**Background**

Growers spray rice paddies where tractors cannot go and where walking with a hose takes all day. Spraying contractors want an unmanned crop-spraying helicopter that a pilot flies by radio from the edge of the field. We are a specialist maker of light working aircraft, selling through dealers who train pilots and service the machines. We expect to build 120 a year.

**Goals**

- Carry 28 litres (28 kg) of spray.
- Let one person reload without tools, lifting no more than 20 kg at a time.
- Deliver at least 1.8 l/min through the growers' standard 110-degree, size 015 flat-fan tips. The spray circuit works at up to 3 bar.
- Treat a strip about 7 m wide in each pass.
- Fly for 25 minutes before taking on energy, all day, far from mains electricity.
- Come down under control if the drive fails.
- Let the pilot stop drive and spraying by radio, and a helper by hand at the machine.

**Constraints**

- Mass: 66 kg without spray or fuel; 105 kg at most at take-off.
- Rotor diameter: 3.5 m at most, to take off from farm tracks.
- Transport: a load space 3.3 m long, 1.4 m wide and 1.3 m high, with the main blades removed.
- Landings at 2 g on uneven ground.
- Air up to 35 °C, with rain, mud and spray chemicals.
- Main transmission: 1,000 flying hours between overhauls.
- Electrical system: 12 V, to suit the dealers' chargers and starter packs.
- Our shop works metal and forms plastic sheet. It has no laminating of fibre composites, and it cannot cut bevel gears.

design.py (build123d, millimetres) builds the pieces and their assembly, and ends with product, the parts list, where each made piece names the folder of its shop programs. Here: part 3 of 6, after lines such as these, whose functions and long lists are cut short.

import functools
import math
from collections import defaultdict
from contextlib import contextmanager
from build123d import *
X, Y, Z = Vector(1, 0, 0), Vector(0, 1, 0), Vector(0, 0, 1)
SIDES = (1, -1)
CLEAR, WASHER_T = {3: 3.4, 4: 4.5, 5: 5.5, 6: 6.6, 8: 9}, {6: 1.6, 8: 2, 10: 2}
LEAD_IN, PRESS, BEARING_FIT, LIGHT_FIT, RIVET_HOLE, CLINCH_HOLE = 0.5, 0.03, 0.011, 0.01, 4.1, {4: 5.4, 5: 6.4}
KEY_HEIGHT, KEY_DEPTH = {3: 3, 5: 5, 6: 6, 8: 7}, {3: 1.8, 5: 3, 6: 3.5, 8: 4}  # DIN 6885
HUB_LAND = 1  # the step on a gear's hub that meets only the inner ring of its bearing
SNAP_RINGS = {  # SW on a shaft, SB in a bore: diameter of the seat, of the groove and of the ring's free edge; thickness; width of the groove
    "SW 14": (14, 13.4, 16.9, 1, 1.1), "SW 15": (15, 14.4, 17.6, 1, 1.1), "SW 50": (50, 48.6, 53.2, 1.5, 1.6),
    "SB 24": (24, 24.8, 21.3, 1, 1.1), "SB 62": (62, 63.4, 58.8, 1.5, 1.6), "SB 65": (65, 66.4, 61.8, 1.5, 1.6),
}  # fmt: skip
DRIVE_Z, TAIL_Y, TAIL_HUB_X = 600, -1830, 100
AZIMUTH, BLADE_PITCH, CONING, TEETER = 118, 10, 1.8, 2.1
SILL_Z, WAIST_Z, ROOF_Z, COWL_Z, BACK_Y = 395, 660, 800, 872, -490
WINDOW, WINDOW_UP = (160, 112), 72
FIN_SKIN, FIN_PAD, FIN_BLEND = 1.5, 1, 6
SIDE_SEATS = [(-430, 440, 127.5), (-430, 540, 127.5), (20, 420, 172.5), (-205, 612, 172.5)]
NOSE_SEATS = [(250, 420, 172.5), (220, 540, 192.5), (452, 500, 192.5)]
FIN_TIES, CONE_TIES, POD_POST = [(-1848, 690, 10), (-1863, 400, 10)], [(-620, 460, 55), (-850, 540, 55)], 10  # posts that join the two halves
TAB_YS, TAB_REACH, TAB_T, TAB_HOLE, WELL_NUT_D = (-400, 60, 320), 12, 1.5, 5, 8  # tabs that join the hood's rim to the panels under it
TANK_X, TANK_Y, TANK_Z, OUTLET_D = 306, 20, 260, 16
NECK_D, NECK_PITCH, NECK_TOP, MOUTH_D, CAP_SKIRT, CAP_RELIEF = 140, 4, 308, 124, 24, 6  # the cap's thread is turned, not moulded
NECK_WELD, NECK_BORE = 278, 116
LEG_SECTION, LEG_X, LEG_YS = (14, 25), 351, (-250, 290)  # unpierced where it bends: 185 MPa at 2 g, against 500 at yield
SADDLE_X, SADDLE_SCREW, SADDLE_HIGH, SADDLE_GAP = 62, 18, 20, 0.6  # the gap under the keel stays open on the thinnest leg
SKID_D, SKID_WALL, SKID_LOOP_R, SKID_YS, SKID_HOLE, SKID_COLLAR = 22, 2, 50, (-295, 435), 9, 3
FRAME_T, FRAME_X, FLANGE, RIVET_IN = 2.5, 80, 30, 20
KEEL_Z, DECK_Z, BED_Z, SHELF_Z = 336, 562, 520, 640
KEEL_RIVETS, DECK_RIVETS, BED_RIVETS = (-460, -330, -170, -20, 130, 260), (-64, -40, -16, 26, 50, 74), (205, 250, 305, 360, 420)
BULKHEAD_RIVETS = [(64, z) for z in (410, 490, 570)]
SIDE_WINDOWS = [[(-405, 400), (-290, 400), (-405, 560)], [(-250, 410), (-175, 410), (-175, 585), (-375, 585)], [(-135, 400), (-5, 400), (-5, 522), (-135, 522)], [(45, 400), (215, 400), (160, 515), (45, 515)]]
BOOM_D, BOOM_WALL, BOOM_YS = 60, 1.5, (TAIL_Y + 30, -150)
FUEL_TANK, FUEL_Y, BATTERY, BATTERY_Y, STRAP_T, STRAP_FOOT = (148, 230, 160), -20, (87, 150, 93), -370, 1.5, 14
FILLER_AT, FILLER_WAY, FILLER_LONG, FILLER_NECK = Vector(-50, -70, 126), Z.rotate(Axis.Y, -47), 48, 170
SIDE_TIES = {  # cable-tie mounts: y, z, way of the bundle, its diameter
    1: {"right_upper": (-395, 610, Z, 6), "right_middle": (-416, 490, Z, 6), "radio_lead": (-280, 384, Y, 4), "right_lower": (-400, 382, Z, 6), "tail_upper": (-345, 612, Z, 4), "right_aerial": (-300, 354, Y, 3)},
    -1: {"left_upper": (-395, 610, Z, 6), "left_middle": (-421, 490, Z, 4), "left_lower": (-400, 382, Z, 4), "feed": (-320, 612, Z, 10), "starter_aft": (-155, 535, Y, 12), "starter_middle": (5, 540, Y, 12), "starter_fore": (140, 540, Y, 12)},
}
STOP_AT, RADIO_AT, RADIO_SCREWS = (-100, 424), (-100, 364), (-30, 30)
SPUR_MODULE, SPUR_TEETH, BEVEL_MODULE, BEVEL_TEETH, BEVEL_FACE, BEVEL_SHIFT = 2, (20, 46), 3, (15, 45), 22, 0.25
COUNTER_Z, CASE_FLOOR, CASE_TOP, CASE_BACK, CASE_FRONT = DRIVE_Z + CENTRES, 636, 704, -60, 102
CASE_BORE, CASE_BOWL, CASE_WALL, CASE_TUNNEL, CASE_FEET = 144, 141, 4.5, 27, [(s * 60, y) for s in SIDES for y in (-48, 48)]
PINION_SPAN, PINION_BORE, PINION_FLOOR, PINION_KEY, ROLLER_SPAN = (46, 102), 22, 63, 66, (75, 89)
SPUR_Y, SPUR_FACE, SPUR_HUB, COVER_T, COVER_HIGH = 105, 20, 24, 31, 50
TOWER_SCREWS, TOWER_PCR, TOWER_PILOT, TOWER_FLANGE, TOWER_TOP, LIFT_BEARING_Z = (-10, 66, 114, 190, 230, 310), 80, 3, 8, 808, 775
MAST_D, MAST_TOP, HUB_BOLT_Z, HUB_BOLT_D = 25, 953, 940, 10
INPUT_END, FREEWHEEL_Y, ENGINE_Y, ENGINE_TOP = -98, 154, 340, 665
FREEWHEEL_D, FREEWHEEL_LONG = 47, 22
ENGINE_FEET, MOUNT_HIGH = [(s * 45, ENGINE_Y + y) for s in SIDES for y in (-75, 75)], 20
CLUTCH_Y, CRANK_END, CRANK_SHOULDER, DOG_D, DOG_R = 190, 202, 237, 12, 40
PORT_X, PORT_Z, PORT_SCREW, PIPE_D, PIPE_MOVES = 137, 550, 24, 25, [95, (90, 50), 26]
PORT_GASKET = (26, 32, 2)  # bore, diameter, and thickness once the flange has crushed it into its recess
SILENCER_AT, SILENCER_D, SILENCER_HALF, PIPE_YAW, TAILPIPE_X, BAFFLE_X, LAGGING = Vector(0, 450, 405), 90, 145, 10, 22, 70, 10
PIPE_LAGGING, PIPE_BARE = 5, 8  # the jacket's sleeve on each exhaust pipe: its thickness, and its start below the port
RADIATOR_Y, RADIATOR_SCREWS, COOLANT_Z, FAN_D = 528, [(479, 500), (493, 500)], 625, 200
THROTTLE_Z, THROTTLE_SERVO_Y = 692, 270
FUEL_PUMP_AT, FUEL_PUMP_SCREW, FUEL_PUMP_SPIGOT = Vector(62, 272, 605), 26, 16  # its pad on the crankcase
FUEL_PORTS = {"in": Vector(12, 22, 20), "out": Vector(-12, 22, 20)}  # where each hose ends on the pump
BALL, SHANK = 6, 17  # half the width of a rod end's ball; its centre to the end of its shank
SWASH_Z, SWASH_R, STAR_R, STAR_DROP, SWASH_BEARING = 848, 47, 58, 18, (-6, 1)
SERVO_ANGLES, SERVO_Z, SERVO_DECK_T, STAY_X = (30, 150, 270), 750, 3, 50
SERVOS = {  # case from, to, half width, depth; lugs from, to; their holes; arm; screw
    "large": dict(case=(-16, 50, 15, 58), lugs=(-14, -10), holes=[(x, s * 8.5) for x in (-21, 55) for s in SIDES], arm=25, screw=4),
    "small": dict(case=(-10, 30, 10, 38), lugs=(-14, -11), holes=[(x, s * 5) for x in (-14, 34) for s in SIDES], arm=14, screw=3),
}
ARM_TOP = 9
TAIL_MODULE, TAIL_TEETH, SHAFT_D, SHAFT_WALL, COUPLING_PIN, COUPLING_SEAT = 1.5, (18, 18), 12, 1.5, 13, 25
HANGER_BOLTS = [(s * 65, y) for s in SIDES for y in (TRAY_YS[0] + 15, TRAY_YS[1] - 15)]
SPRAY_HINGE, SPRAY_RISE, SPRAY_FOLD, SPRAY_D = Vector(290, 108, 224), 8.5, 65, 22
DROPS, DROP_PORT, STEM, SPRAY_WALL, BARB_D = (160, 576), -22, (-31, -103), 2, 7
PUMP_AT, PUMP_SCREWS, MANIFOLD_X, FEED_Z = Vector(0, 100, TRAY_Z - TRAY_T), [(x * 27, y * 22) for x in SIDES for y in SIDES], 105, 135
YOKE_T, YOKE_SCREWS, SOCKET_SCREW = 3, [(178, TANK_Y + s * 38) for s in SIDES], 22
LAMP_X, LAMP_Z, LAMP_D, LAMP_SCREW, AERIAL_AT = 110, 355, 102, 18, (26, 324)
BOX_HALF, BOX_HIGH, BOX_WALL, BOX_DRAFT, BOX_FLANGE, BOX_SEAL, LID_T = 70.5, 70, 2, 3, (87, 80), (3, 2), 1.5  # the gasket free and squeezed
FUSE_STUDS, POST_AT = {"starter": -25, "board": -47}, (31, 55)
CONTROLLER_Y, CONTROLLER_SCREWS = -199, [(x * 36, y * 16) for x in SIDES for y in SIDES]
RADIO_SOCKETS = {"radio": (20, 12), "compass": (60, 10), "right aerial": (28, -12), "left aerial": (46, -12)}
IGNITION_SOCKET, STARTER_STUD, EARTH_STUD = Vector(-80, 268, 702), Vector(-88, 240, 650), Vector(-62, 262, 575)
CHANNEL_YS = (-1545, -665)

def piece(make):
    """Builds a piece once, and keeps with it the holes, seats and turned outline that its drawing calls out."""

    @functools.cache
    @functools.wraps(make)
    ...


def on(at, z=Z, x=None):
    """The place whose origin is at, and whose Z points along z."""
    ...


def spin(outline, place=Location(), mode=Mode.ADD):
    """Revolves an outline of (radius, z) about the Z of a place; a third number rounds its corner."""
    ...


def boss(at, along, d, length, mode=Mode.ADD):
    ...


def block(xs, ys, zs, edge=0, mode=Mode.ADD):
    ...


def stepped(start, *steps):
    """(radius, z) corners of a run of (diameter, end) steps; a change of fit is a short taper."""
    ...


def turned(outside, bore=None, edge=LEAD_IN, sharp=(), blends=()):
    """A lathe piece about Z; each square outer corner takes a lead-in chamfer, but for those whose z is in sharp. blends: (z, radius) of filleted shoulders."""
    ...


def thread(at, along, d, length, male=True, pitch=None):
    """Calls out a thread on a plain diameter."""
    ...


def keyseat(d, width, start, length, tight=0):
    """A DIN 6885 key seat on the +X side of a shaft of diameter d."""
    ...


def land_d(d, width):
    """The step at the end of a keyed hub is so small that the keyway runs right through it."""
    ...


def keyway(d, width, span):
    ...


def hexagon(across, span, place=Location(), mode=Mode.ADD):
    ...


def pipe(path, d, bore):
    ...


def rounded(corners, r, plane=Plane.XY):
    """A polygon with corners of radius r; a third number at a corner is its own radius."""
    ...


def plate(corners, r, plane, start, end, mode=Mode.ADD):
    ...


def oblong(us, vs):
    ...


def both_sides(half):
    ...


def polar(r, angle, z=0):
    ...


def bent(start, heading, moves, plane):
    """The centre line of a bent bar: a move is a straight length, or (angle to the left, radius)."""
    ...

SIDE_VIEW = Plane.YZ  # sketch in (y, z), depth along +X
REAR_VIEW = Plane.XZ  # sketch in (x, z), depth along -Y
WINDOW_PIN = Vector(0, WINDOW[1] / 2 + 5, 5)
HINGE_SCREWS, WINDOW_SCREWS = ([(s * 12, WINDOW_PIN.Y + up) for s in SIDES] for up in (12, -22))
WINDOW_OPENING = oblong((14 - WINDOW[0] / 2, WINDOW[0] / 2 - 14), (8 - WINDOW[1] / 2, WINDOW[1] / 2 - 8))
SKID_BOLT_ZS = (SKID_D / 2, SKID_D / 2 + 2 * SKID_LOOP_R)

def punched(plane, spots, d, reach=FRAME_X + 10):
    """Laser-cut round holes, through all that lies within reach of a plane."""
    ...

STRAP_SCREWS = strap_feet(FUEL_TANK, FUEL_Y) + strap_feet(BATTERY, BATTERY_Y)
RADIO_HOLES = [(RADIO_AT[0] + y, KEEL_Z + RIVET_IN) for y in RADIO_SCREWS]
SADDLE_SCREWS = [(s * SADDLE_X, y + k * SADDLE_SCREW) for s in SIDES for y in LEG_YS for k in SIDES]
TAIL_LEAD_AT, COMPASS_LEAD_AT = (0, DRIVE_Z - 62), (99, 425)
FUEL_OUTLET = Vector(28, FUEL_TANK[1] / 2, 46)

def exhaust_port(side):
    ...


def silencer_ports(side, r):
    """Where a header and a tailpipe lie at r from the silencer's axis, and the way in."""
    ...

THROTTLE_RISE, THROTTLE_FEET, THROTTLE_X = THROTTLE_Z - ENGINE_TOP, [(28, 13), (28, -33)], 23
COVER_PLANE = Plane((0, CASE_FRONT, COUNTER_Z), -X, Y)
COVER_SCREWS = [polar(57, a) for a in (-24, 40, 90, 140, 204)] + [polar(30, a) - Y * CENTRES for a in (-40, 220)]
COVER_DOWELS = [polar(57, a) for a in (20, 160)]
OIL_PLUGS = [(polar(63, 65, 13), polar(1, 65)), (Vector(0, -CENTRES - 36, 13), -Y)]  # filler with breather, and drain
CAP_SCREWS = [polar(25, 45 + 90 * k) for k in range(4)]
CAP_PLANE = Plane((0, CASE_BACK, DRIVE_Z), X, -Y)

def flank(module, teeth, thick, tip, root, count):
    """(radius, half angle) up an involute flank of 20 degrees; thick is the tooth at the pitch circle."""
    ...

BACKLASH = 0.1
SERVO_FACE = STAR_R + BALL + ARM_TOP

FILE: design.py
@piece
def make_drop_stem():
    long = STEM[0] - STEM[1]
    with BuildPart() as stem:
        pipe(Edge.make_line((0, 0, 0), Z * long), 10, 5)
        thread((0, 0, 0), Z, 10, 12)
        thread(Z * long, -Z, 10, 12)
    return stem.part


# ---------------------------------------------------------------- window


@piece
def make_window(frame):
    with BuildPart() as window:
        with BuildSketch():
            RectangleRounded(*WINDOW, 20)
            with Locations(*WINDOW_SCREWS):
                Circle(CLEAR[4] / 2, mode=Mode.SUBTRACT)
        extrude(amount=2)
        if frame:
            plate(WINDOW_OPENING, 14, Plane.XY, 0, 2, Mode.SUBTRACT)
    return window.part


# ---------------------------------------------------------------- standard parts

CAP_HEAD, BUTTON_HEAD = {3: 5.5, 4: 7, 5: 8.5, 6: 10, 8: 13, 10: 16}, {4: (7.6, 2.2), 5: (9.5, 2.75), 6: (10.5, 3.3)}
KEY_SIZE = {3: 2.5, 4: 3, 5: 4, 6: 5, 8: 6, 10: 8}
LOCK_NUT = {3: (5.5, 2.4, 3.9), 4: (7, 3.2, 5), 6: (10, 5.2, 7), 8: (13, 6.8, 9.2), 10: (16, 8.4, 11.4)}
BEARINGS = {  # bore, outside, width
    "688": (8, 16, 5), "608": (8, 22, 7), "6900": (10, 22, 6), "6201": (12, 32, 10), "6802": (15, 24, 5), "6002": (15, 32, 9), "6203": (17, 40, 12), "NJ203": (17, 40, 12),
    "6004": (20, 42, 12), "6204": (20, 47, 14), "6905": (25, 42, 9), "3205": (25, 52, 20.6), "NU1007": (35, 62, 14), "6810": (50, 65, 7),
}  # fmt: skip


@piece
def make_cap_screw(m, length):
    with BuildPart() as screw:
        turned(stepped(-length, (m, 0), (CAP_HEAD[m], m)), edge=0.08 * m)
        hexagon(KEY_SIZE[m], (0.45 * m, m), mode=Mode.SUBTRACT)
    return screw.part


@piece
def make_button_screw(m, length):
    d, high = BUTTON_HEAD[m]
    with BuildPart() as screw:
        spin([(0, -length), *stepped(-length, (m, 0), (d, 0.15 * high)), (0.42 * d, 0.55 * high), (0.22 * d, high), (0, high)])
        hexagon(KEY_SIZE[m - 1], (0.4 * high, high), mode=Mode.SUBTRACT)
    return screw.part


@piece
def make_nut(m, across, high, collar=0):
    with BuildPart() as nut:
        hexagon(across, (0, high))
        if collar:
            boss((0, 0, 0), Z, 0.9 * across, collar)
        boss((0, 0, 0), Z, m, 20, Mode.SUBTRACT)
    return nut.part


@piece
def make_round(start, steps, bore=0):
    """A plain round part along Z, from (diameter, end) steps."""
    with BuildPart() as part:
        spin([(bore / 2, start), *stepped(start, *steps), (bore / 2, steps[-1][1])])
    return part.part


@piece
def make_rivet(grip):
    with BuildPart() as rivet:
        spin([(0, -grip - 2.4), (2.2, -grip - 1.7), (3.5, -grip), (2, -grip), (2, 0), (3.5, 0), (2.2, 1.7), (0, 2.4)])
    return rivet.part


@piece
def make_key(width, length):
    with BuildPart() as key:
        plate(oblong((-width / 2, width / 2), (0, length)), width / 2 - 0.01, Plane.YZ, -KEY_DEPTH[width], KEY_HEIGHT[width] - KEY_DEPTH[width])
    return key.part


@piece
def make_snap_ring(size):
    fitted, floor, free, t, _ = SNAP_RINGS[size]
    with BuildPart() as ring:
        spin(oblong((floor / 2, free / 2), (0, t)))
        block((0, -fitted), (-0.06 * fitted, 0.06 * fitted), (0, t), mode=Mode.SUBTRACT)
    return ring.part


def make_bearing(size, inner):
    bore, d, wide = BEARINGS[size]
    race = bore + 0.32 * (d - bore)
    return make_round(0, ((race, wide),), bore) if inner else make_round(0, ((d, wide),), race + 0.1)


@piece
def make_standoff(length):
    with BuildPart() as standoff:
        hexagon(8, (0, length))
        boss((0, 0, 0), -Z, 4, 8)
        boss((0, 0, length), -Z, 4, 7, Mode.SUBTRACT)
        thread((0, 0, 0), -Z, 4, 8)
        thread((0, 0, length), -Z, 4, 7, False)
    return standoff.part


def nutted(at, along, m, depth):
    """A tapped hole in a bought unit."""
    boss(at, along, m, depth, Mode.SUBTRACT)
    thread(at, along, m, depth, False)


@piece
def make_fin_tie():
    length = 2 * FIN_TIES[0][2]
    with BuildPart() as spacer:
        hexagon(8, (0, length))
        nutted((0, 0, 0), Z, 4, length)
    return spacer.part


@piece
def make_well_nut():
    with BuildPart() as nut:
        spin([(0, -FIN_PAD), *stepped(-FIN_PAD, (11, 0), (WELL_NUT_D + 0.2, 8)), (0, 8)])
        nutted((0, 0, -FIN_PAD), Z, 4, 8 + FIN_PAD)
    return nut.part


@piece
def make_rod_end():
    with BuildPart() as eye:
        Cylinder(7.5, 5)
        spin([(0, 6), (2.2, 6), (3.2, 11), (3.2, SHANK), (0, SHANK)], on((0, 0, 0), X))
        Sphere(5.04, mode=Mode.SUBTRACT)
        nutted((SHANK, 0, 0), -X, 4, 9)
    return eye.part


@piece
def make_ball(d, half, neck, bore):
    """The inner ring of a spherical bearing."""
    with BuildPart() as ball:
        Sphere(d / 2)
        Cylinder(neck / 2, 2 * half)
        Box(d + 1, d + 1, 2 * half, mode=Mode.INTERSECT)
        Cylinder(bore / 2, 2 * half, mode=Mode.SUBTRACT)
    return ball.part


@piece
def make_swash_race():
    with BuildPart() as race:
        Cylinder(21 + PRESS / 2, 12)
        Sphere(18.04, mode=Mode.SUBTRACT)
    return race.part


def bevel(module, teeth, mate, face, shift, bore, hub, span, phase=0):
    """One gear of a lapped pair, its apex on the origin; the shop has no bevel generator."""
    cone, reach = math.atan2(teeth, mate), module * math.hypot(teeth, mate) / 2
    along, out, small = Vector(math.sin(cone), 0, math.cos(cone)), Vector(math.cos(cone), 0, -math.sin(cone)), 1 - face / reach
    root, back_r = (1.25 - shift) * module, reach * math.tan(cone)
    side = flank(module, 2 * back_r / module, module * (math.pi / 2 + 0.73 * shift) - 1.5 * BACKLASH, (1 + shift) * module, root + 0.3 * module, 4)
    heel = [along * reach + out * (rho * math.cos(half) - back_r) + Y * (s * rho * math.sin(half)) for s in SIDES for rho, half in side[::s]]
    tooth = Solid.make_loft([Wire.make_polygon([p * f for p in heel]) for f in (1, small)], ruled=True)
    toe, foot = ((along * reach - out * root) * f for f in (small - 0.01, 1.01))
    rim = foot - out * 1.6 * module
    spin([(bore / 2, span[0]), (min(hub / 2, toe.X - 1), span[0]), (min(hub / 2, toe.X - 1), toe.Z + 2 * (teeth > 40)), (toe.X, toe.Z), (foot.X, foot.Z), (rim.X, rim.Z), (hub / 2, rim.Z), (hub / 2, span[1]), (bore / 2, span[1])])
    add([tooth.rotate(Axis.Z, phase + 360 * k / teeth) for k in range(teeth)])


@piece
def make_bevel_gear(module, teeth, mate, face, shift, bore, key, hub, span, phase, land=False):
    with BuildPart() as gear:
        bevel(module, teeth, mate, face, shift, bore, hub, span, phase)
        if land:
            spin(oblong((land_d(bore, key) / 2, hub), (span[1] - HUB_LAND, span[1])), mode=Mode.SUBTRACT)
        keyway(bore, key, span)
    return gear.part


@piece
def make_bevel_pinion():
    end, r = PINION_SPAN[1], (PINION_BORE - PRESS) / 2
    with BuildPart() as pinion:
        bevel(BEVEL_MODULE, *BEVEL_TEETH, BEVEL_FACE, BEVEL_SHIFT, CLEAR[6], 35 + BEARING_FIT, PINION_SPAN)
        boss((0, 0, ROLLER_SPAN[0]), -Z, 39, 6)
        spin([(0, PINION_FLOOR), (r, PINION_FLOOR), (r, end - 1.6), (r + 1.6, end), (0, end)], mode=Mode.SUBTRACT)
        keyway(PINION_BORE, 6, (PINION_FLOOR, end))
    return pinion.part


@piece
def make_keyed_ring(bore, d, length, key):
    with BuildPart() as ring:
        turned(stepped(0, (d, length)), stepped(0, (bore, length)))
        keyway(bore, key, (0, length))
    return ring.part


@piece
def make_coupling():
    with BuildPart() as coupling:
        turned(stepped(-21, (28, -5), (24, 5), (28, 21)), stepped(-21, (SHAFT_D, 21)))
        for s in SIDES:
            boss((15, 0, s * COUPLING_PIN), -X, 4, 30, Mode.SUBTRACT)
    return coupling.part


# ---------------------------------------------------------------- bought units


def stud(at, out):
    """An M5 terminal, with its nut over the ring."""
    boss(at, out, 5, 8)
    hexagon(8, (2, 6), on(at, out))


@piece
def make_engine():
    """About the middle of the crankshaft."""
    foot, top, middle = BED_Z + MOUNT_HIGH - DRIVE_Z, ENGINE_TOP - DRIVE_Z, Vector(0, ENGINE_Y, DRIVE_Z)
    with BuildPart() as engine:
        block((-62, 62), (-100, 100), (foot, top), 8)
        spin([(0, 100), (58, 100), (58, 118), (46, 130), (0, 130)], on((0, 0, 0), Y))  # generator and water pump
        boss((-78, -100, 58), Y, 52, 50)  # starter
        for s in SIDES:
            boss((s * 60, 0, 0), X * s, 86, 52)
            block((s * 110, s * 164), (-50, 50), (PORT_Z - DRIVE_Z, 50), 6)
            block((s * (PORT_X - 33), s * (PORT_X + 33)), (-19, 19), (PORT_Z - DRIVE_Z, -30))
            block((s * 155, s * 180), (-40, 40), (-38, 38), 10)
            sweep(Face(Wire.make_circle(13, Plane((s * 137, 10, 45)))), bent((s * 137, 45), (0, 1), [12, (s * 90, 22), 30, (s * 60, 22), 25], REAR_VIEW.offset(-10)))
            boss((s * PORT_X, 50, COOLANT_Z - DRIVE_Z), Y, 17, 18)
            boss((s * PORT_X, 0, PORT_Z - DRIVE_Z), Z, PIPE_D - 3, 25, Mode.SUBTRACT)
            boss((s * PORT_X, 0, PORT_Z - DRIVE_Z), Z, *PORT_GASKET[1:], Mode.SUBTRACT)
            for k in SIDES:
                nutted((s * PORT_X + k * PORT_SCREW, 0, PORT_Z - DRIVE_Z), Z, 6, 14)
        block((5, 40), (-112, -45), (top - 12, top))
        boss(FUEL_INLET - middle, -Y, BARB_D, 12)
        x, y, z = IGNITION_SOCKET - middle  # ignition box with the starter relay and both regulators
        block((x - 20, x + 20), (y - 20, y + 20), (z - 34, z - 8), 3)
        block((x - 10, x + 10), (y - 10, y + 10), (z - 8, z))
        stud(STARTER_STUD - middle, -Y)
        stud(EARTH_STUD - middle, -X)
        boss((0, -100, 0), Y, 20.1, 230, Mode.SUBTRACT)
        boss((0, 0, top), -Z, 34, 12, Mode.SUBTRACT)
        for x, y in ENGINE_FEET:
            nutted((x, y - ENGINE_Y, foot), Z, 8, 20)
        for x, y in THROTTLE_FEET:
            nutted((x, THROTTLE_SERVO_Y + y - ENGINE_Y, top), -Z, 4, 9)
        boss(FUEL_PUMP_AT - middle, -X, FUEL_PUMP_SPIGOT, 12, Mode.SUBTRACT)
        for s in SIDES:
            nutted(FUEL_PUMP_AT - middle + Z * s * FUEL_PUMP_SCREW, -X, 6, 14)
    return engine.part


FUEL_INLET, CRANK_KEY = Vector(47, ENGINE_Y - 100, 552), CRANK_END + 3
FUEL_PUMP = Plane(FUEL_PUMP_AT, Z, X)


@piece
def make_fuel_pump():
    """The camshaft works its diaphragm through the spigot; it lifts the fuel 270 mm from the floor of the tank."""
    with BuildPart() as pump:
        with BuildSketch():
            SlotCenterToCenter(2 * FUEL_PUMP_SCREW, 18)
        extrude(amount=6)
        turned(stepped(-10, (FUEL_PUMP_SPIGOT - 0.1, 0), (40, 30)))
        punched(Plane.XY, both_sides([(FUEL_PUMP_SCREW, 0)]), CLEAR[6])
        for x, y, z in FUEL_PORTS.values():
            barb((x, 0, z), Y, y + 12)
            boss((0, 0, z), X * x, 8, abs(x) + 3, Mode.SUBTRACT)
    return pump.part


@piece
def make_crankshaft():
    """With the cooling fan on its nose, which draws 0.48 m3/s aft through the radiator: 12 kW of heat on a 35 C day."""
    rear, fan = ENGINE_Y - 101, RADIATOR_Y - 36
    with BuildPart() as crank:
        spin([(0, CRANK_END), *stepped(CRANK_END, (20, CRANK_SHOULDER), (27, rear), (20, fan - 10), (56, fan + 10)), (0, fan + 10)])
        keyseat(20, 6, CRANK_KEY, 28)
        nutted((0, 0, CRANK_END), Z, 10, 22)
        with Locations((0, 0, fan)), PolarLocations(FAN_D / 2 - 40, 8):
            Box(76, 40, 2, rotation=(-30, 0, 0))
    return crank.part


@piece
def make_clutch_drum():
    """It runs on its own bearing on the hub of the shoes, and three dogs plug into the rubber coupling."""
    with BuildPart() as drum:
        turned(stepped(0, (104, 45)), stepped(0, (40, 13), (30.1, 19), (98, 45)))
        for k in range(3):
            spin([(0, 0), (DOG_D / 2, 0), (DOG_D / 2, -24), (DOG_D / 2 - 1.5, -26), (0, -26)], Pos(polar(DOG_R, 120 * k)))
    return drum.part


@piece
def make_freewheel_ring():
    """The outer ring; its key takes the engine's torque from the coupling's aluminium hub, which loses its grip when warm."""
    with BuildPart() as ring:
        turned(stepped(0, (FREEWHEEL_D, FREEWHEEL_LONG)), stepped(0, (30.1, FREEWHEEL_LONG)))
        keyseat(FREEWHEEL_D, 5, 2, 18, PRESS)
    return ring.part


@piece
def make_rubber_coupling():
    with BuildPart() as coupling:
        turned(stepped(0, (58, 8), (102, 32)), stepped(0, (FREEWHEEL_D - PRESS, FREEWHEEL_LONG), (40, 32)))
        keyway(FREEWHEEL_D, 5, (0, FREEWHEEL_LONG))
        for k in range(3):
            boss(polar(DOG_R, 120 * k), Z, DOG_D - 0.4, 32, Mode.SUBTRACT)
    return coupling.part


@piece
def make_engine_mount():
    with BuildPart() as mount:
        spin([(0, 0), (20, 0), (20, 3), (16, MOUNT_HIGH / 2, 10), (20, MOUNT_HIGH - 3), *stepped(MOUNT_HIGH - 1, (40, MOUNT_HIGH), (8, MOUNT_HIGH + 16)), (0, MOUNT_HIGH + 16)])
        thread((0, 0, MOUNT_HIGH), Z, 8, 16)
        nutted((0, 0, 0), Z, 8, 10.5)
    return mount.part

@piece
def make_silencer_jacket():
    """It keeps the heat of the can, and its two sleeves that of the exhaust pipes, off the nose panels."""
    half, bore = SILENCER_HALF + 1, PIPE_D + 0.6
    run = bent((0, -PIPE_BARE), (0, -1), [PIPE_MOVES[0] - PIPE_BARE, *PIPE_MOVES[1:]], SIDE_VIEW)
    with BuildPart() as jacket:
        spin([(0, -half - LAGGING), (SILENCER_D / 2 + LAGGING, -half - LAGGING, 9), (SILENCER_D / 2 + LAGGING, half + LAGGING, 9), (0, half + LAGGING)], on((0, 0, 0), X))
        for s in SIDES:
            for at, along in silencer_ports(s, SILENCER_D):
                boss(at, along, PIPE_D + 1, 0.7 * SILENCER_D, Mode.SUBTRACT)
            pipe(run.moved(Pos(-SILENCER_AT) * exhaust_port(s)), bore + 2 * PIPE_LAGGING, bore)
        boss(-X * half, X, SILENCER_D + 0.6, 2 * half, Mode.SUBTRACT)
    return jacket.part


@piece
def make_clutch_shoes():
    hub = (CRANK_END - CLUTCH_Y, CRANK_SHOULDER - CLUTCH_Y)
    with BuildPart() as shoes:
        with BuildSketch(Plane.XY.offset(20)):
            Circle(49)
            with PolarLocations(36, 3):
                Rectangle(30, 8, mode=Mode.SUBTRACT)
            Circle(14, mode=Mode.SUBTRACT)
        extrude(amount=24)
        turned(stepped(hub[0], (30, hub[1])), stepped(hub[0], (20 - PRESS, hub[1])))
        keyway(20, 6, hub)
    return shoes.part


@piece
def make_throttle_body():
    with BuildPart() as body:
        turned(stepped(-12, (34, 0), (42, 45), (36, 57)), stepped(-12, (28, 57)))
        boss((18, 0, THROTTLE_RISE), X, 14, THROTTLE_X - 18)
        boss((-18, 0, THROTTLE_RISE), X, 6.1, 50, Mode.SUBTRACT)
    return body.part


def servo_arm(reach):
    plate([(-7, -7.5, 6), (reach + 5, -5), (reach + 5, 5), (-7, 7.5, 6)], 4, Plane.XY, 1, ARM_TOP)
    nutted((reach, 0, ARM_TOP), -Z, 4, ARM_TOP - 1)


@piece
def make_butterfly():
    with BuildPart() as butterfly:
        boss((0, 0, 1), -Z, 6, THROTTLE_X + 18)
        boss(Vector(0, 0, -THROTTLE_X) - polar(0.5, 45), polar(1, 45), 27.6, 1)
        servo_arm(SERVOS["small"]["arm"])
    return butterfly.part


@piece
def make_air_filter():
    with BuildPart() as air:
        turned(stepped(0, (44, 14), (124, 20), (116, 52), (124, 58)), edge=2)
        boss((0, 0, 0), Z, 36, 50, Mode.SUBTRACT)
    return air.part


@piece
def make_radiator():
    """About the crankshaft's axis."""
    with BuildPart() as radiator:
        block((-122, 122), (-24, 16), (-150, 80))
        boss((0, -16, 0), -Y, FAN_D + 10, 28)  # the fan's shroud
        block((-120, 120), (-22.5, -16), (-148, 78), mode=Mode.SUBTRACT)
        boss((0, -17.5, 0), -Y, FAN_D + 7, 28, Mode.SUBTRACT)
        with Locations((0, 0, -35)), GridLocations(24, 0, 10, 1):
            Box(14, 32, 214, mode=Mode.SUBTRACT)
        for s in SIDES:
            block((s * 121, s * 150), (-16, 16), (-150, 62), 4)
            boss((s * PORT_X, -16, COOLANT_Z - DRIVE_Z), -Y, 17, 18)
            block((s * (FRAME_X - 11), s * FRAME_X), (-56, -23), (-112, -90))
            for y, z in RADIATOR_SCREWS:
                nutted((s * FRAME_X, y - RADIATOR_Y, z - DRIVE_Z), -X * s, 5, 11)
        boss((PORT_X, 0, 60), Z, 22, 12)
    return radiator.part


@piece
def make_hose(d, bore, radius, *corners):
    with BuildPart() as hose:
        with BuildLine() as way:
            FilletPolyline(*corners, radius=radius) if radius else Line(*corners)
        pipe(way.wire(), d, bore)
    return hose.part


@piece
def make_servo(size):
    servo = SERVOS[size]
    start, end, half, deep = servo["case"]
    with BuildPart() as case:
        block((start, end), (-half, half), (-deep, 0), 2.5)
        block((servo["holes"][0][0] - 3.5, servo["holes"][-1][0] + 3.5), (1 - half, half - 1), servo["lugs"])
        punched(Plane.XY, servo["holes"], CLEAR[servo["screw"]])
        boss((0, 0, 0), -Z, 8.1, 12, Mode.SUBTRACT)
    return case.part


@piece
def make_servo_output(size):
    with BuildPart() as output:
        boss((0, 0, 1), -Z, 8, 12.9)
        servo_arm(SERVOS[size]["arm"])
    return output.part


@piece
def make_battery():
    w, long, high = BATTERY
    with BuildPart() as battery:
        block((-w / 2, w / 2), (-long / 2, long / 2), (0, high), 3)
        x, y = POST_AT
        for s in SIDES:
            block((s * x - 7, s * x + 7), (y - 7, y + 7), (high - 1, high + 6))
        stud((x, y, high + 6), Z)
        nutted((-x, y, high + 6), -Z, 5, 9)
    return battery.part


@piece
def make_fuse_block():
    """About the top of the plus post, which it shrouds; both studs lie behind a fuse."""
    with BuildPart() as fuses:
        block((-12, 12), (-58, 12), (-6, 12), 2)
        block((-7.5, 7.5), (-7.5, 7.5), (-6, 0), mode=Mode.SUBTRACT)
        spin([(0, 0), *stepped(0, (CLEAR[5], 2), (11, 12)), (0, 12)], mode=Mode.SUBTRACT)
        for y in FUSE_STUDS.values():
            stud((0, y, 12), Z)
    return fuses.part


@piece
def make_controller():
    with BuildPart() as controller:
        block((-44, 44), (-30, 30), (8, 38), 3)
        block((-23.6, -16.4), (-3.6, 3.6), (32, 38), mode=Mode.SUBTRACT)  # Micro-Fit
        boss((20, 0, 38), -Z, 8.4, 4, Mode.SUBTRACT)  # SMA
        for x, y in CONTROLLER_SCREWS:  # damping feet
            boss((x, y, 0), Z, 11, 9)
            nutted((x, y, 0), Z, 4, 7)
    return controller.part


@piece
def make_radio():
    with BuildPart() as radio:
        block((0, 80), (-45, 45), (-26, 26), 5)
        with Locations((80, 0, 0)), GridLocations(0, 10, 1, 7):
            Box(12, 4, 60, mode=Mode.SUBTRACT)
        for name, (x, z) in RADIO_SOCKETS.items():
            boss((x, -45, z), -Y, 6.3 if "aerial" in name else 8, 4)
        for y, z in RADIO_HOLES:
            nutted((0, y - RADIO_AT[0], z - RADIO_AT[1]), X, 4, 9)
    return radio.part


@piece
def make_screw_in(m, length, across, high, nose=None, bore=0):
    """A fitting with a male thread, a hexagon and a round nose (diameter, end)."""
    with BuildPart() as fitting:
        boss((0, 0, 0), -Z, m, length)
        hexagon(across, (0, high))
        if nose:
            boss((0, 0, 0), Z, *nose)
        if bore:
            boss((0, 0, -length), Z, bore, 99, Mode.SUBTRACT)
        thread((0, 0, 0), -Z, m, length)
    return fitting.part


@piece
def make_tank_neck():
    with BuildPart() as neck:
        turned(stepped(NECK_WELD, (NECK_D, NECK_TOP)), stepped(NECK_WELD, (NECK_BORE, NECK_WELD + 3), (MOUTH_D + 4, NECK_TOP)))
        thread((0, 0, NECK_TOP), -Z, NECK_D, CAP_SKIRT + 2, pitch=NECK_PITCH)
    return neck.part


@piece
def make_filler_neck():
    with BuildPart() as neck:
        turned(stepped(0, (36, 4), (32, FILLER_NECK)), stepped(0, (22, 4), (26, FILLER_NECK)))
        thread((0, 0, FILLER_NECK), -Z, 32, 14, pitch=3)
    return neck.part


@piece
def make_fuel_cap():
    with BuildPart() as cap:
        turned(stepped(-12, (40, 4)), stepped(-12, (32, 0), (1.5, 4)))
        thread((0, 0, 0), -Z, 32, 12, False, 3)
    return cap.part


@piece
def make_toggle_switch():
    with BuildPart() as switch:
        block((-5, 5), (-0.4, 0.4), (-18.1, -13))
        block((-6.5, 6.5), (-4, 4), (-13, -2))
        spin([(0, -3), *stepped(-3, (6, 5), (3, 14.7)), (0, 14.7)])
        thread((0, 0, -2), Z, 6, 7, pitch=0.75)
    return switch.part


@piece
def make_push_switch():
    with BuildPart() as switch:
        block((-3, 3), (-0.3, 0.3), (-19.1, -14))
        spin([(0, -14), *stepped(-14, (9.5, -2), (6, 4), (4, 8)), (0, 8)])
        thread((0, 0, -2), Z, 6, 6, pitch=0.75)
    return switch.part


@piece
def make_stop_button():
    with BuildPart() as button:
        turned(stepped(-28, (13, -12), (16, 0), (21, 3), (12, 10), (28, 18)))
        thread((0, 0, 0), -Z, 16, 11, pitch=1)
    return button.part


@piece
def make_shaft_sleeve():
    with BuildPart() as sleeve:
        spin([(SHAFT_D / 2 - 0.15, -9), *stepped(-9, (15.2, 0), (20, 4)), (9, 4), (SHAFT_D / 2 - 0.15, 0)])
    return sleeve.part


def make_sealing_grommet(bore):
    return make_round(-BOX_WALL - 1.5, ((bore + 6, -BOX_WALL), (bore + 4.6, 0), (bore + 7, 1.5)), bore)


@piece
def make_edge_trim(window):
    edge = rounded(SIDE_WINDOWS[window], 14, SIDE_VIEW).outer_wire()
    with BuildPart() as trim:
        extrude(Face(edge.offset_2d(4), [edge.offset_2d(-1)]).moved(Pos(-1, 0, 0)), FRAME_T + 2, X)
        extrude(Face(edge.offset_2d(5), [edge]), FRAME_T, X, mode=Mode.SUBTRACT)
    return trim.part


@piece
def make_tie_mount():
    with BuildPart() as mount:
        plate(oblong((-9.5, 9.5), (-9.5, 9.5)), 2, Plane.XY, 0, 1.5)
        block((-4.5, 4.5), (-3, 3), (0, 5))
        block((-2.6, 2.6), (-3, 3), (1.5, 3.5), mode=Mode.SUBTRACT)
    return mount.part


@piece
def make_shoulder_screw(length):
    with BuildPart() as screw:
        turned(stepped(-length - 13, (8, -length), (9.96, 0), (16, 7)))
        hexagon(5, (3, 7), mode=Mode.SUBTRACT)
        thread((0, 0, -length), -Z, 8, 13)
    return screw.part


@piece
def make_thumb_screw():
    with BuildPart() as screw:
        turned(stepped(-10, (5, 0), (10, 7.5), (20, 11.5)))
        thread((0, 0, 0), -Z, 5, 10)
    return screw.part


@piece
def make_disc_spring():
    """1.55 high when free; pressed to 1.25 it gives 1.4 kN."""
    with BuildPart() as disc:
        spin([(5.1, 0.15), (10, 0), (10, 1.1), (5.1, 1.25)])
    return disc.part


# ---------------------------------------------------------------- bought units that show


@piece
def make_gps_aerial():
    with BuildPart() as aerial:
        spin([(0, -12), *stepped(-12, (12, 0), (46, 5), (30, 18), (66, 36)), (30, 45), (22, 52), (10, 56), (0, 57)])
        thread((0, 0, 0), -Z, 12, 12)
    return aerial.part


@piece
def make_hinge_leaf(fixed):
    pin = WINDOW_PIN
    with BuildPart() as leaf:
        if fixed:
            plate(oblong((-20, 20), (pin.Y, pin.Y + 19)), 1, Plane.XY, 0, 2)
            boss(pin - X * 20, X, 8, 40)
            boss(pin - X * 10.1, X, 9, 20.2, Mode.SUBTRACT)
            boss(pin - X * 20, X, 3, 40)
        else:
            plate(both_sides([(20, pin.Y - 29), (20, pin.Y - 5), (10, pin.Y - 5), (10, pin.Y)]), 1, Plane.XY, 4, 6)
            boss(pin - X * 10, X, 8, 20)
            boss(pin - X * 10, X, 3.06, 20, Mode.SUBTRACT)
        punched(Plane.XY, HINGE_SCREWS if fixed else WINDOW_SCREWS, CLEAR[4])
    return leaf.part


@piece
def make_whip_aerial():
    with BuildPart() as aerial:
        spin([(0, -14), *stepped(-14, (6, 0), (18, 16)), (0, 16)])
        spin([(0, 0), (7, 0), (7, 20), (4, 34), (3, 110), (0, 112)], on((0, 0, 8.5), X))
        thread((0, 0, 0), -Z, 6, 14)
    return aerial.part


@piece
def make_lamp_housing():
    with BuildPart() as housing:
        turned(stepped(-6, (11.6, 0), (LAMP_D, 20), (46, 25)), edge=2, sharp=(-6,))
        for s in SIDES:
            nutted((s * LAMP_SCREW, 0, 0), Z, 4, 11)
    return housing.part


@piece
def make_lamp_ring():
    with BuildPart() as ring:
        turned(stepped(20, (LAMP_D - 6, 27)), stepped(20, (46, 27)), 1.5)
        with Locations((0, 0, 26)), PolarLocations(36, 18):
            Cone(5, 3, 4, align=(Align.CENTER, Align.CENTER, Align.MIN))
    return ring.part


def barb(at, along, reach):
    """A hose tail for 6 mm bore that ends at reach, with its passage."""
    boss(at, along, BARB_D, reach)
    boss(at, along, 4.5, reach, Mode.SUBTRACT)


SOCKET_DROP, PUMP_IN, PUMP_OUT = 76, -50, -18


@piece
def make_tank_socket():
    with BuildPart() as socket:
        plate(oblong((-14, 14), (-SOCKET_SCREW - 7, SOCKET_SCREW + 7)), 8, Plane.XY, -8, 0)
        spin([(0, 0), *stepped(0, (27, -45), (18, -SOCKET_DROP - 9)), (0, -SOCKET_DROP - 9)])
        barb((0, 0, -SOCKET_DROP), X, 25)
        spin([(0, 0), *stepped(0, (OUTLET_D, -26), (8, -SOCKET_DROP - 3)), (0, -SOCKET_DROP - 3)], mode=Mode.SUBTRACT)
        for s in SIDES:
            nutted((0, s * SOCKET_SCREW, 0), -Z, 4, 8)
    return socket.part


@piece
def make_pump():
    with BuildPart() as pump:
        block((-35, 35), (-30, 30), (-58, 0), 3)
        turned(stepped(-120, (48, -50)), edge=3)
        for s in SIDES:
            barb((0, 0, PUMP_IN), X * s - Y, 64)
        block((-8.5, 8.5), (-36, -30), (-34, -18))  # Superseal socket
        for z in (PUMP_OUT, PUMP_IN):
            barb((0, 0, z), X, 50)
        boss((0, 0, PUMP_IN - 3), Z, 8, PUMP_OUT - PUMP_IN + 6, Mode.SUBTRACT)
        for x, y in PUMP_SCREWS:
            nutted((x, y, 0), -Z, 4, 8)
    return pump.part


@piece
def make_manifold():
    low = FEED_Z - PUMP_AT.Z
    with BuildPart() as manifold:
        turned(stepped(low - 9, (18, -85), (30, -45), (20, 0)), edge=1)
        barb((0, 0, PUMP_OUT), -X, 30)
        barb((-7, 0, PUMP_IN), -X, 23)  # behind the relief valve
        for s in SIDES:
            barb((0, 0, low), X * s, 24)
        boss((0, 0, low - 3), Z, 8, PUMP_OUT - low + 6, Mode.SUBTRACT)
        nutted((0, 0, 0), -Z, 5, 11)
    return manifold.part


@piece
def make_nozzle():
    with BuildPart() as nozzle:
        turned(stepped(-55, (11, -47), (25, -33), (17, 10)), stepped(-55, (1.2, -50), (6, 0), (10, 10)), 1)
        thread((0, 0, 10), -Z, 10, 10, False)
        spin([(0, 5), *stepped(5, (14, 12), (24, 26)), (0, 26)], on((0, 0, -14), X))  # anti-drip valve
    return nozzle.part


@piece
def make_cable_channel():
    """About the boom's axis; its foam tape takes the boom's curve, and the lead is pressed in through the slit."""
    under = -BOOM_D / 2
    with BuildPart() as channel:
        block((-5, 5), CHANNEL_YS, (under - 8, 0))
        boss((0, 0, 0), -Y, BOOM_D, -TAIL_Y, Mode.SUBTRACT)
        block((-4, 4), CHANNEL_YS, (under - 7, under - 0.6), mode=Mode.SUBTRACT)
        block((-1.5, 1.5), CHANNEL_YS, (under - 8, under - 7), mode=Mode.SUBTRACT)
    return channel.part


@piece
def make_hose_strap():
    with BuildPart() as strap:
        with BuildSketch(SIDE_VIEW):
            for grow, mode in ((1.5, Mode.ADD), (0, Mode.SUBTRACT)):
                Circle(SPRAY_D / 2 + grow, mode=mode)
                with Locations((0, -8)):
                    SlotCenterToCenter(16.4, 10 + 2 * grow, rotation=90, mode=mode)
        extrude(amount=20, both=True)
    return strap.part


# ---------------------------------------------------------------- assembly: each copy's place, body, joins and step

PLACES, BODIES, JOINS, BENCHES, JOINTS, LOOPS = defaultdict(list), defaultdict(list), [], [[]], [], []


def place(name, at=Location(), body="frame", **joins):
    PLACES[name].append(at)
    copy = f"{name}-{len(PLACES[name])}"
    BODIES[body].append(copy)
    JOINS.extend([copy, other, how] for how, others in joins.items() for other in ([others] if isinstance(others, str) else others))
    return copy


def put(copies, way=None, travel=60, **how):
    BENCHES[-1].append({"put": copies, **({"from": list(Vector(way).normalized()), "travel": travel} if way is not None else {}), **how})
    return copies


def fit(name, at=Location(), way=None, travel=60, body="frame", **joins):
    return put([place(name, at, body, **joins)], way, travel)[0]


def fasten(name, spots, out, body="frame", travel=None, **joins):
    """Screws, nuts, washers or rivets that bear at spots and come in against out."""
    length = name.rpartition("x")[2]
    return put([place(name, on(at, out), body, **joins) for at in spots], out, travel or (int(length) + 2 if length.isdigit() else 14))


def fuel_loop(a, y, b):
    """A fuel hose that leaves both its barbs along Y, and crosses over at y."""
    return (18, tuple(a), (a.X, y, a.Z), (b.X, y, b.Z), tuple(b))


def hose_runs():
    """The bend radius and the corners of each 10 x 6 hose."""
    (x, y, z), start = FUEL_OUTLET, Vector(0, FUEL_Y, KEEL_Z + FRAME_T) + FUEL_OUTLET + Y * 36
    low, high = PUMP_AT.Z - SOCKET_DROP, PUMP_AT.Z + PUMP_IN
    half, beside = (DROPS[1] - DROPS[0]) / 2, -SPRAY_D / 2 - 5.2
    suction, delivery = (FUEL_PUMP.from_local_coords(port) for port in FUEL_PORTS.values())
    runs = {
        "Fuel hose": fuel_loop(start, 168, suction),
        "Fuel delivery hose": fuel_loop(delivery, 184, FUEL_INLET),
        "Fuel pickup": (30, (x, y - 7, z), (x, y - 35, z), (x, y - 85, 9), (x, 0, 9)),
        "Boom hose": (60, *both_sides([(half - 20, 0, DROP_PORT), (half - 50, 0, DROP_PORT), (95, beside, -12), (45, beside, 0)])),
        "Pump hose": (0, (36, 0, 0), (MANIFOLD_X - 16, 0, 0)),
    }
    for s, hand in zip(SIDES, ("right", "left")):
        runs[f"Suction hose {hand}"] = (60, (s * (TANK_X - 11), TANK_Y, low), (s * 245, TANK_Y, low), (s * 80, PUMP_AT.Y - 80, high), (s * 36, PUMP_AT.Y - 36, high))
    return runs


HOSES = hose_runs()


def ear_clips(hose, at, count=2, body="frame"):
    corners = [(at * Pos(corner)).position for corner in HOSES[hose.rpartition("-")[0]][1:]]
    for tip, inner in (corners[:2], corners[:-3:-1])[:count]:
        put([place("Ear clip", on(tip, inner - tip), body, crimp=hose)], in_place="opened")


def lay(name, at, ends, body="frame"):
    """A hose, stretched over each barb and clipped."""
    hose = put([place(name, at, body, press=ends)], in_place="threaded")[0]
    ear_clips(hose, at, len(ends), body)


@contextmanager
def bench(name, way, travel, **how):
    """What is built aside, and then goes in as one."""
    BENCHES.append([])
    yield
    steps = BENCHES.pop()
    BENCHES[-1].append({"group": name, "steps": steps})
    put([f"@{name}"], way, travel, **how)


def bearing(name, at, way, shaft, housing, travel=60):
    """shaft and housing are (copy, body); a ring with no copy is clamped, not pressed."""
    put([place(f"{name} {ring}", at, body, press=copy or []) for ring, (copy, body) in (("inner", shaft), ("outer", housing))], way, travel)


def snap_ring(size, at, body):
    put([place(f"Snap ring {size}", at, body)], in_place="opened")


def key(width, length, shaft, d, start, copy, body):
    fit(f"Key {width}x{length}", shaft * Pos(d / 2, 0, start), Plane(shaft).x_dir, 20, body, press=copy)  # a tight P9 seat, drawn to size


def joint(name, kind, parent, at, axis, body=None, **more):
    JOINTS.append({"name": name, "type": kind, "on": parent, "moves": body or name, "at": list(Vector(at)), "axis": list(Vector(axis)), **more})


def rod_end(at, out, toward, body, carrier):
    seat_ = on(at, out, toward - at)
    eye = on(at, (toward - at).cross(out).cross(toward - at), toward - at)
    return [place("Rod end", eye, body), place("Rod end ball", seat_, carrier)]


def ball_screw(at, out, body, name="Cap screw M4x20"):
    fasten(name, [at + out * BALL], out, body)


def link(name, rod, first, second, way):
    """A control rod between two ends (centre of the ball, way of its screw's head, body that carries it)."""
    (a, a_out, a_body), (b, b_out, b_body) = first, second
    along = (b - a).normalized()
    with bench(name, way, 40):
        put(rod_end(a, a_out, b, name, a_body))
        fit(f"Rod M4x{rod}", on((a + b) / 2 + along * rod / 2, along), along, 12, name)
        for at, out in ((a, along), (b, -along)):
            fit("Thin nut M4", on(at + out * SHANK, out), along, rod, name)
        put(rod_end(b, b_out, a, name, b_body), along, 12)
    joint(name, "ball", a_body, a, along)
    LOOPS.append({"between": [name, b_body], "type": "ball", "at": list(b)})


HOLDS = {}


def tie_mount(name, host, at, out, along, bundle=8):
    copy = fit("Tie mount", on(at, out, along), out, 12, glue=host)
    HOLDS[name] = {"tie": copy, "at": list(Vector(at) + out * (5.2 + bundle / 2)), "along": list(along)}


def panel_post(s, y, z, x, inside=FRAME_X):
    outer = FRAME_X + FRAME_T
    fit(f"Panel post {x - outer:.0f}", on((s * outer, y, z), X * s), X * s, 20)
    fasten("Cap screw M4x12", [(s * inside, y, z)], -X * s, travel=40)


def build_side(s, hand):
    outer = s * (FRAME_X + FRAME_T)
    with bench(f"{hand} side", X * s, 60):
        wall = fit(f"Frame side {hand}")
        for at in SIDE_SEATS + NOSE_SEATS[:2]:
            panel_post(s, *at)
        for name, (y, z, along, bundle) in SIDE_TIES[s].items():
            tie_mount(name, wall, (outer, y, z), X * s, along, bundle)
        if s < 0:
            tie_mount("left_inner", wall, (-FRAME_X, -280, 415), X, Y, 5)
            tie_mount("fork", wall, (-FRAME_X, -352, 520), X, Z, 14)
        for name in ("Long edge trim", "Short edge trim")[: 1 + (s < 0)]:  # in the windows that wires pass
            put([place(name, Pos(min(outer, s * FRAME_X), 0, 0), glue=wall)], in_place="wound")
    fasten("Rivet 4x5", [(outer, y, KEEL_Z + RIVET_IN) for y in KEEL_RIVETS], X * s)


def battery_post(s):
    return Vector(s * POST_AT[0], BATTERY_Y + POST_AT[1], KEEL_Z + FRAME_T + STRAP_T + BATTERY[2] + 6)


def build_frame():
    inside = KEEL_Z + FRAME_T
    fit("Keel")
    fasten("Clinch nut M5", [(x, y, KEEL_Z) for x, y in STRAP_SCREWS], -Z, press="Keel-1")
    fasten("Clinch nut M5", [(x, y, inside) for x, y in HANGER_BOLTS], Z, press="Keel-1")
    tie_mount("left_aerial", "Keel-1", (45, -345, KEEL_Z), -Z, polar(1, 45), 3)
    for y in LEG_YS:
        fit("Leg", Pos(0, y, 0), -Z)
        put([place("Leg saddle", Pos(s * SADDLE_X, y, KEEL_Z)) for s in SIDES], -Z, 30)
    for name, z, out in (("Cap screw M6x30", KEEL_Z - SADDLE_HIGH, -Z), ("Lock nut M6", inside, Z)):
        fasten(name, [(x, y, z) for x, y in SADDLE_SCREWS], out)
    for s in SIDES:
        leg = LEG_X + LEG_SECTION[0] / 2
        fit("Skid", Pos(s * (leg + SKID_D / 2), 0, 0), X * s)
        fasten("Skid sleeve", [(s * leg, y, z) for y in LEG_YS for z in SKID_BOLT_ZS], X * s, travel=30)
        for name, x, out in (("Button screw M6x50", leg + SKID_D + SKID_COLLAR, s), ("Lock nut M6", leg - LEG_SECTION[0], -s)):
            fasten(name, [(s * x, y, z) for y in LEG_YS for z in SKID_BOLT_ZS], X * out)
    fit("Battery cradle", Pos(0, BATTERY_Y, inside), Z)
    fit("Battery", Pos(0, BATTERY_Y, inside + STRAP_T), Z)
    fit("Battery strap", Pos(0, BATTERY_Y, inside + STRAP_T), Z, 110)
    fasten("Button screw M5x10", [(x, y, inside + 2 * STRAP_T) for x, y in STRAP_SCREWS[2:]], Z)
    fit("Fuse block", Pos(battery_post(-1)), Z, 30)
    fasten("Cap screw M5x10", [battery_post(-1) + Z * 2], Z, travel=30)
    build_side(1, "right")
    fit("Radio", Pos(FRAME_X + FRAME_T, *RADIO_AT), X)
    fasten("Cap screw M4x12", [(FRAME_X - FRAME_T, y, z) for y, z in RADIO_HOLES], -X)
    tank = Pos(0, FUEL_Y, inside)
    fit("Fuel tank", tank, Z, 230)
    fit("Fuel filter", tank * on(FUEL_OUTLET, Y), Y, weld="Fuel tank-1")
    lay("Fuel pickup", tank, ["Fuel filter-1"])
    fit("Fuel tank strap", tank, Z, 180)
    fasten("Button screw M5x10", [(x, y, inside + STRAP_T) for x, y in STRAP_SCREWS[:2]], Z)
    build_side(-1, "left")
    fit("Filler neck", tank * on(FILLER_AT + FILLER_WAY * FILLER_LONG, FILLER_WAY), FILLER_WAY, 30, weld="Fuel tank-1")  # spin welded
    fit("Bulkhead", way=-Y)
    fasten("Rivet 4x5", [(x, BACK_Y - FRAME_T, z) for x, z in both_sides(BULKHEAD_RIVETS)], -Y)
    for x, z in (TAIL_LEAD_AT, COMPASS_LEAD_AT):
        fit("Grommet", on((x, BACK_Y, z), -Y), -Y, 12, press="Bulkhead-1")
    fit("Engine bed", way=Y, travel=380)
    for s in SIDES:
        fasten("Rivet 4x5", [(s * (FRAME_X + FRAME_T), y, BED_Z - RIVET_IN) for y in BED_RIVETS], X * s)
        panel_post(s, *NOSE_SEATS[2], FRAME_X - FRAME_T)


INPUT = on((0, 0, DRIVE_Z), Y, Z.rotate(Axis.Y, 180 / SPUR_TEETH[0]))
COUNTER, MAST = on((0, 0, COUNTER_Z), Y, -Z), Rot(0, 0, AZIMUTH)
PIN_WAY = Plane(INPUT).x_dir


def cross_pin(y, shaft):
    fit("Pin 4x28", on(Vector(0, y, DRIVE_Z) - PIN_WAY * 14, PIN_WAY), PIN_WAY, 30, "input shaft", press=shaft)


def build_gearbox():
    case, cover, front = ("Gear case-1", "frame"), ("Gear cover-1", "frame"), SPUR_Y + SPUR_HUB
    counter, shaft, mast = ("Countershaft-1", "countershaft"), ("Input shaft-1", "input shaft"), ("Mast-1", "rotor")
    with bench("gearbox", Z, 120):
        fit("Gear case")
        with bench("countershaft", Y, 80):
            fit("Countershaft", COUNTER, body=counter[1])
            key(6, 28, COUNTER, PINION_BORE, PINION_KEY, *counter)
            pinion = fit("Bevel pinion", COUNTER, -Y, 45, counter[1], press=counter[0])
            fasten("Cap screw M6x30", [(0, PINION_SPAN[0], COUNTER_Z)], -Y, counter[1])  # with thread locker; the key takes the torque
            bearing("Bearing NU1007", COUNTER * Pos(0, 0, ROLLER_SPAN[0]), Y, (pinion, counter[1]), case, 80)
            fit("Pinion spacer", COUNTER * Pos(0, 0, ROLLER_SPAN[1]), Y, 60, counter[1])
            key(6, 18, COUNTER, 20, SPUR_Y + 4, *counter)
        snap_ring("SB 62", COUNTER * Pos(0, 0, ROLLER_SPAN[1]), "frame")
        fit("Spur wheel", COUNTER * Pos(0, 0, SPUR_Y), Y, 50, counter[1], press=counter[0])  # shrunk on warm
        bearing("Bearing 6204", COUNTER * Pos(0, 0, front), Y, counter, cover)
        with bench("input shaft", Y, 260):
            fit("Input shaft", INPUT, body=shaft[1])
            key(5, 18, INPUT, 17, SPUR_Y + 4, *shaft)
            fit("Spur pinion", INPUT * Pos(0, 0, SPUR_Y), Y, 80, shaft[1], press=shaft[0])
            bearing("Bearing NJ203", INPUT * Pos(0, 0, front), Y, shaft, cover)  # the rib of its inner ring faces the pinion
        bearing("Bearing 6203", INPUT * Pos(0, 0, CASE_BACK), -Y, shaft, case)
        fit("Seal cap", CAP_PLANE.location, -Y)
        fasten("Cap screw M4x12", [CAP_PLANE.from_local_coords(p + Z * 5) for p in CAP_SCREWS], -Y)
        fit("Seal 17x30", CAP_PLANE.offset(3).location, -Y, press="Seal cap-1")
        fasten("Pin 5x16", [COVER_PLANE.from_local_coords(p - Z * 8) for p in COVER_DOWELS], Y, press=case[0])
        fit("Gear cover", COVER_PLANE.location, Y, 90)
        fasten("Cap screw M5x40", [COVER_PLANE.from_local_coords(p + Z * COVER_T) for p in COVER_SCREWS], Y)
        fit("Seal 17x30", INPUT * Pos(0, 0, CASE_FRONT + COVER_HIGH - 7), Y, press=cover[0])
        for s, name in zip(SIDES, ("Sight glass", "Speed sensor")):
            fit(name, on((s * 63, CASE_FRONT + 13, COUNTER_Z), X * s), X * s, 20)
        for name, (at, out) in zip(("Breather plug", "Drain plug"), OIL_PLUGS):
            port = COVER_PLANE.location * on(at, out)
            fit(name, port, Plane(port).z_dir, 20)
        with bench("mast", Z, 120):
            fit("Mast", MAST, body=mast[1])
            key(8, 32, MAST, MAST_D, CASE_TOP - 33, *mast)
            fit("Crown wheel", MAST * Pos(0, 0, COUNTER_Z), -Z, 90, mast[1], press=mast[0])
            fit("Mast spacer", Pos(0, 0, CASE_FLOOR), -Z, 60, mast[1])  # faced to suit, which sets the end float
            bearing("Bearing 6204", Pos(0, 0, CASE_FLOOR - 14), -Z, mast, case)  # pressed on by its inner ring; the outer one slips into the warmed case
            bearing("Bearing 3205", Pos(0, 0, LIFT_BEARING_Z), Z, mast, ("Mast tower-1", "frame"), 200)
        fit("Mast tower", Pos(0, 0, CASE_TOP), Z, 280)
        fit("Seal 25x40", Pos(0, 0, TOWER_TOP - 7), Z, 180, press="Mast tower-1")
        build_servo_deck()
        fit("Gear deck", way=-Z)
        for name, drop in (("Wide washer M8", 0), ("Cap screw M8x20", WASHER_T[8])):
            fasten(name, [(x, y, DECK_Z - FRAME_T - drop) for x, y in CASE_FEET], -Z)
    for s in SIDES:
        fasten("Rivet 4x5", [(s * (FRAME_X + FRAME_T), y, DECK_Z - RIVET_IN) for y in DECK_RIVETS], X * s)
    joint("rotor", "hinge", "frame", (0, 0, LIFT_BEARING_Z), -Z)
    joint("countershaft", "hinge", "frame", (0, SPUR_Y, COUNTER_Z), Y)
    joint("input shaft", "hinge", "frame", (0, SPUR_Y, DRIVE_Z), Y)


SERVO_NAMES = ("right servo", "left servo", "rear servo")
STAR_BALLS = [(polar(STAR_R, a, SWASH_Z - STAR_DROP), polar(1, a), "swashplate") for a in (*SERVO_ANGLES, 90)]


def build_servo_deck():
    servo, level = SERVOS["large"], CASE_TOP + TOWER_FLANGE
    with bench("servo deck", Z, 270):
        fit("Servo deck", Pos(0, 0, level))
        post = (STAR_BALLS[3][0] + X * STAY_X, -Y, "frame")
        link("swashplate stay", 30, post, STAR_BALLS[3], -Y)
        ball_screw(*post)
        fasten("Lock nut M4", [post[0] + Y * (BALL + SERVO_DECK_T)], Y)
        for name, a, upper in zip(SERVO_NAMES, SERVO_ANGLES, STAR_BALLS):
            out = polar(1, a)
            at = on(polar(SERVO_FACE, a, SERVO_Z) + polar(servo["arm"], a - 90), -out, polar(1, a + 90))
            put([place("Swash servo", at), place("Swash servo arm", at, name)], out, 40)
            for part, z, way in (("Cap screw M4x12", servo["lugs"][0], out), ("Lock nut M4", servo["lugs"][1] + SERVO_DECK_T, -out)):
                fasten(part, [(at * Pos(x, y, z)).position for x, y in servo["holes"]], way)
            joint(name, "hinge", "frame", at.position, out, range=[-30, 25])
            lower = (polar(STAR_R, a, SERVO_Z), -out, name)
            link(f"{name} rod", 60, lower, upper, -out)
            ball_screw(*lower)
        for name, a in (("right_deck", 330), ("left_deck", 210)):
            tie_mount(name, "Servo deck-1", polar(73, a, level + SERVO_DECK_T), Z, polar(1, a + 90))
    fasten("Cap screw M6x25", [polar(TOWER_PCR, a, level + SERVO_DECK_T) for a in TOWER_SCREWS], Z)
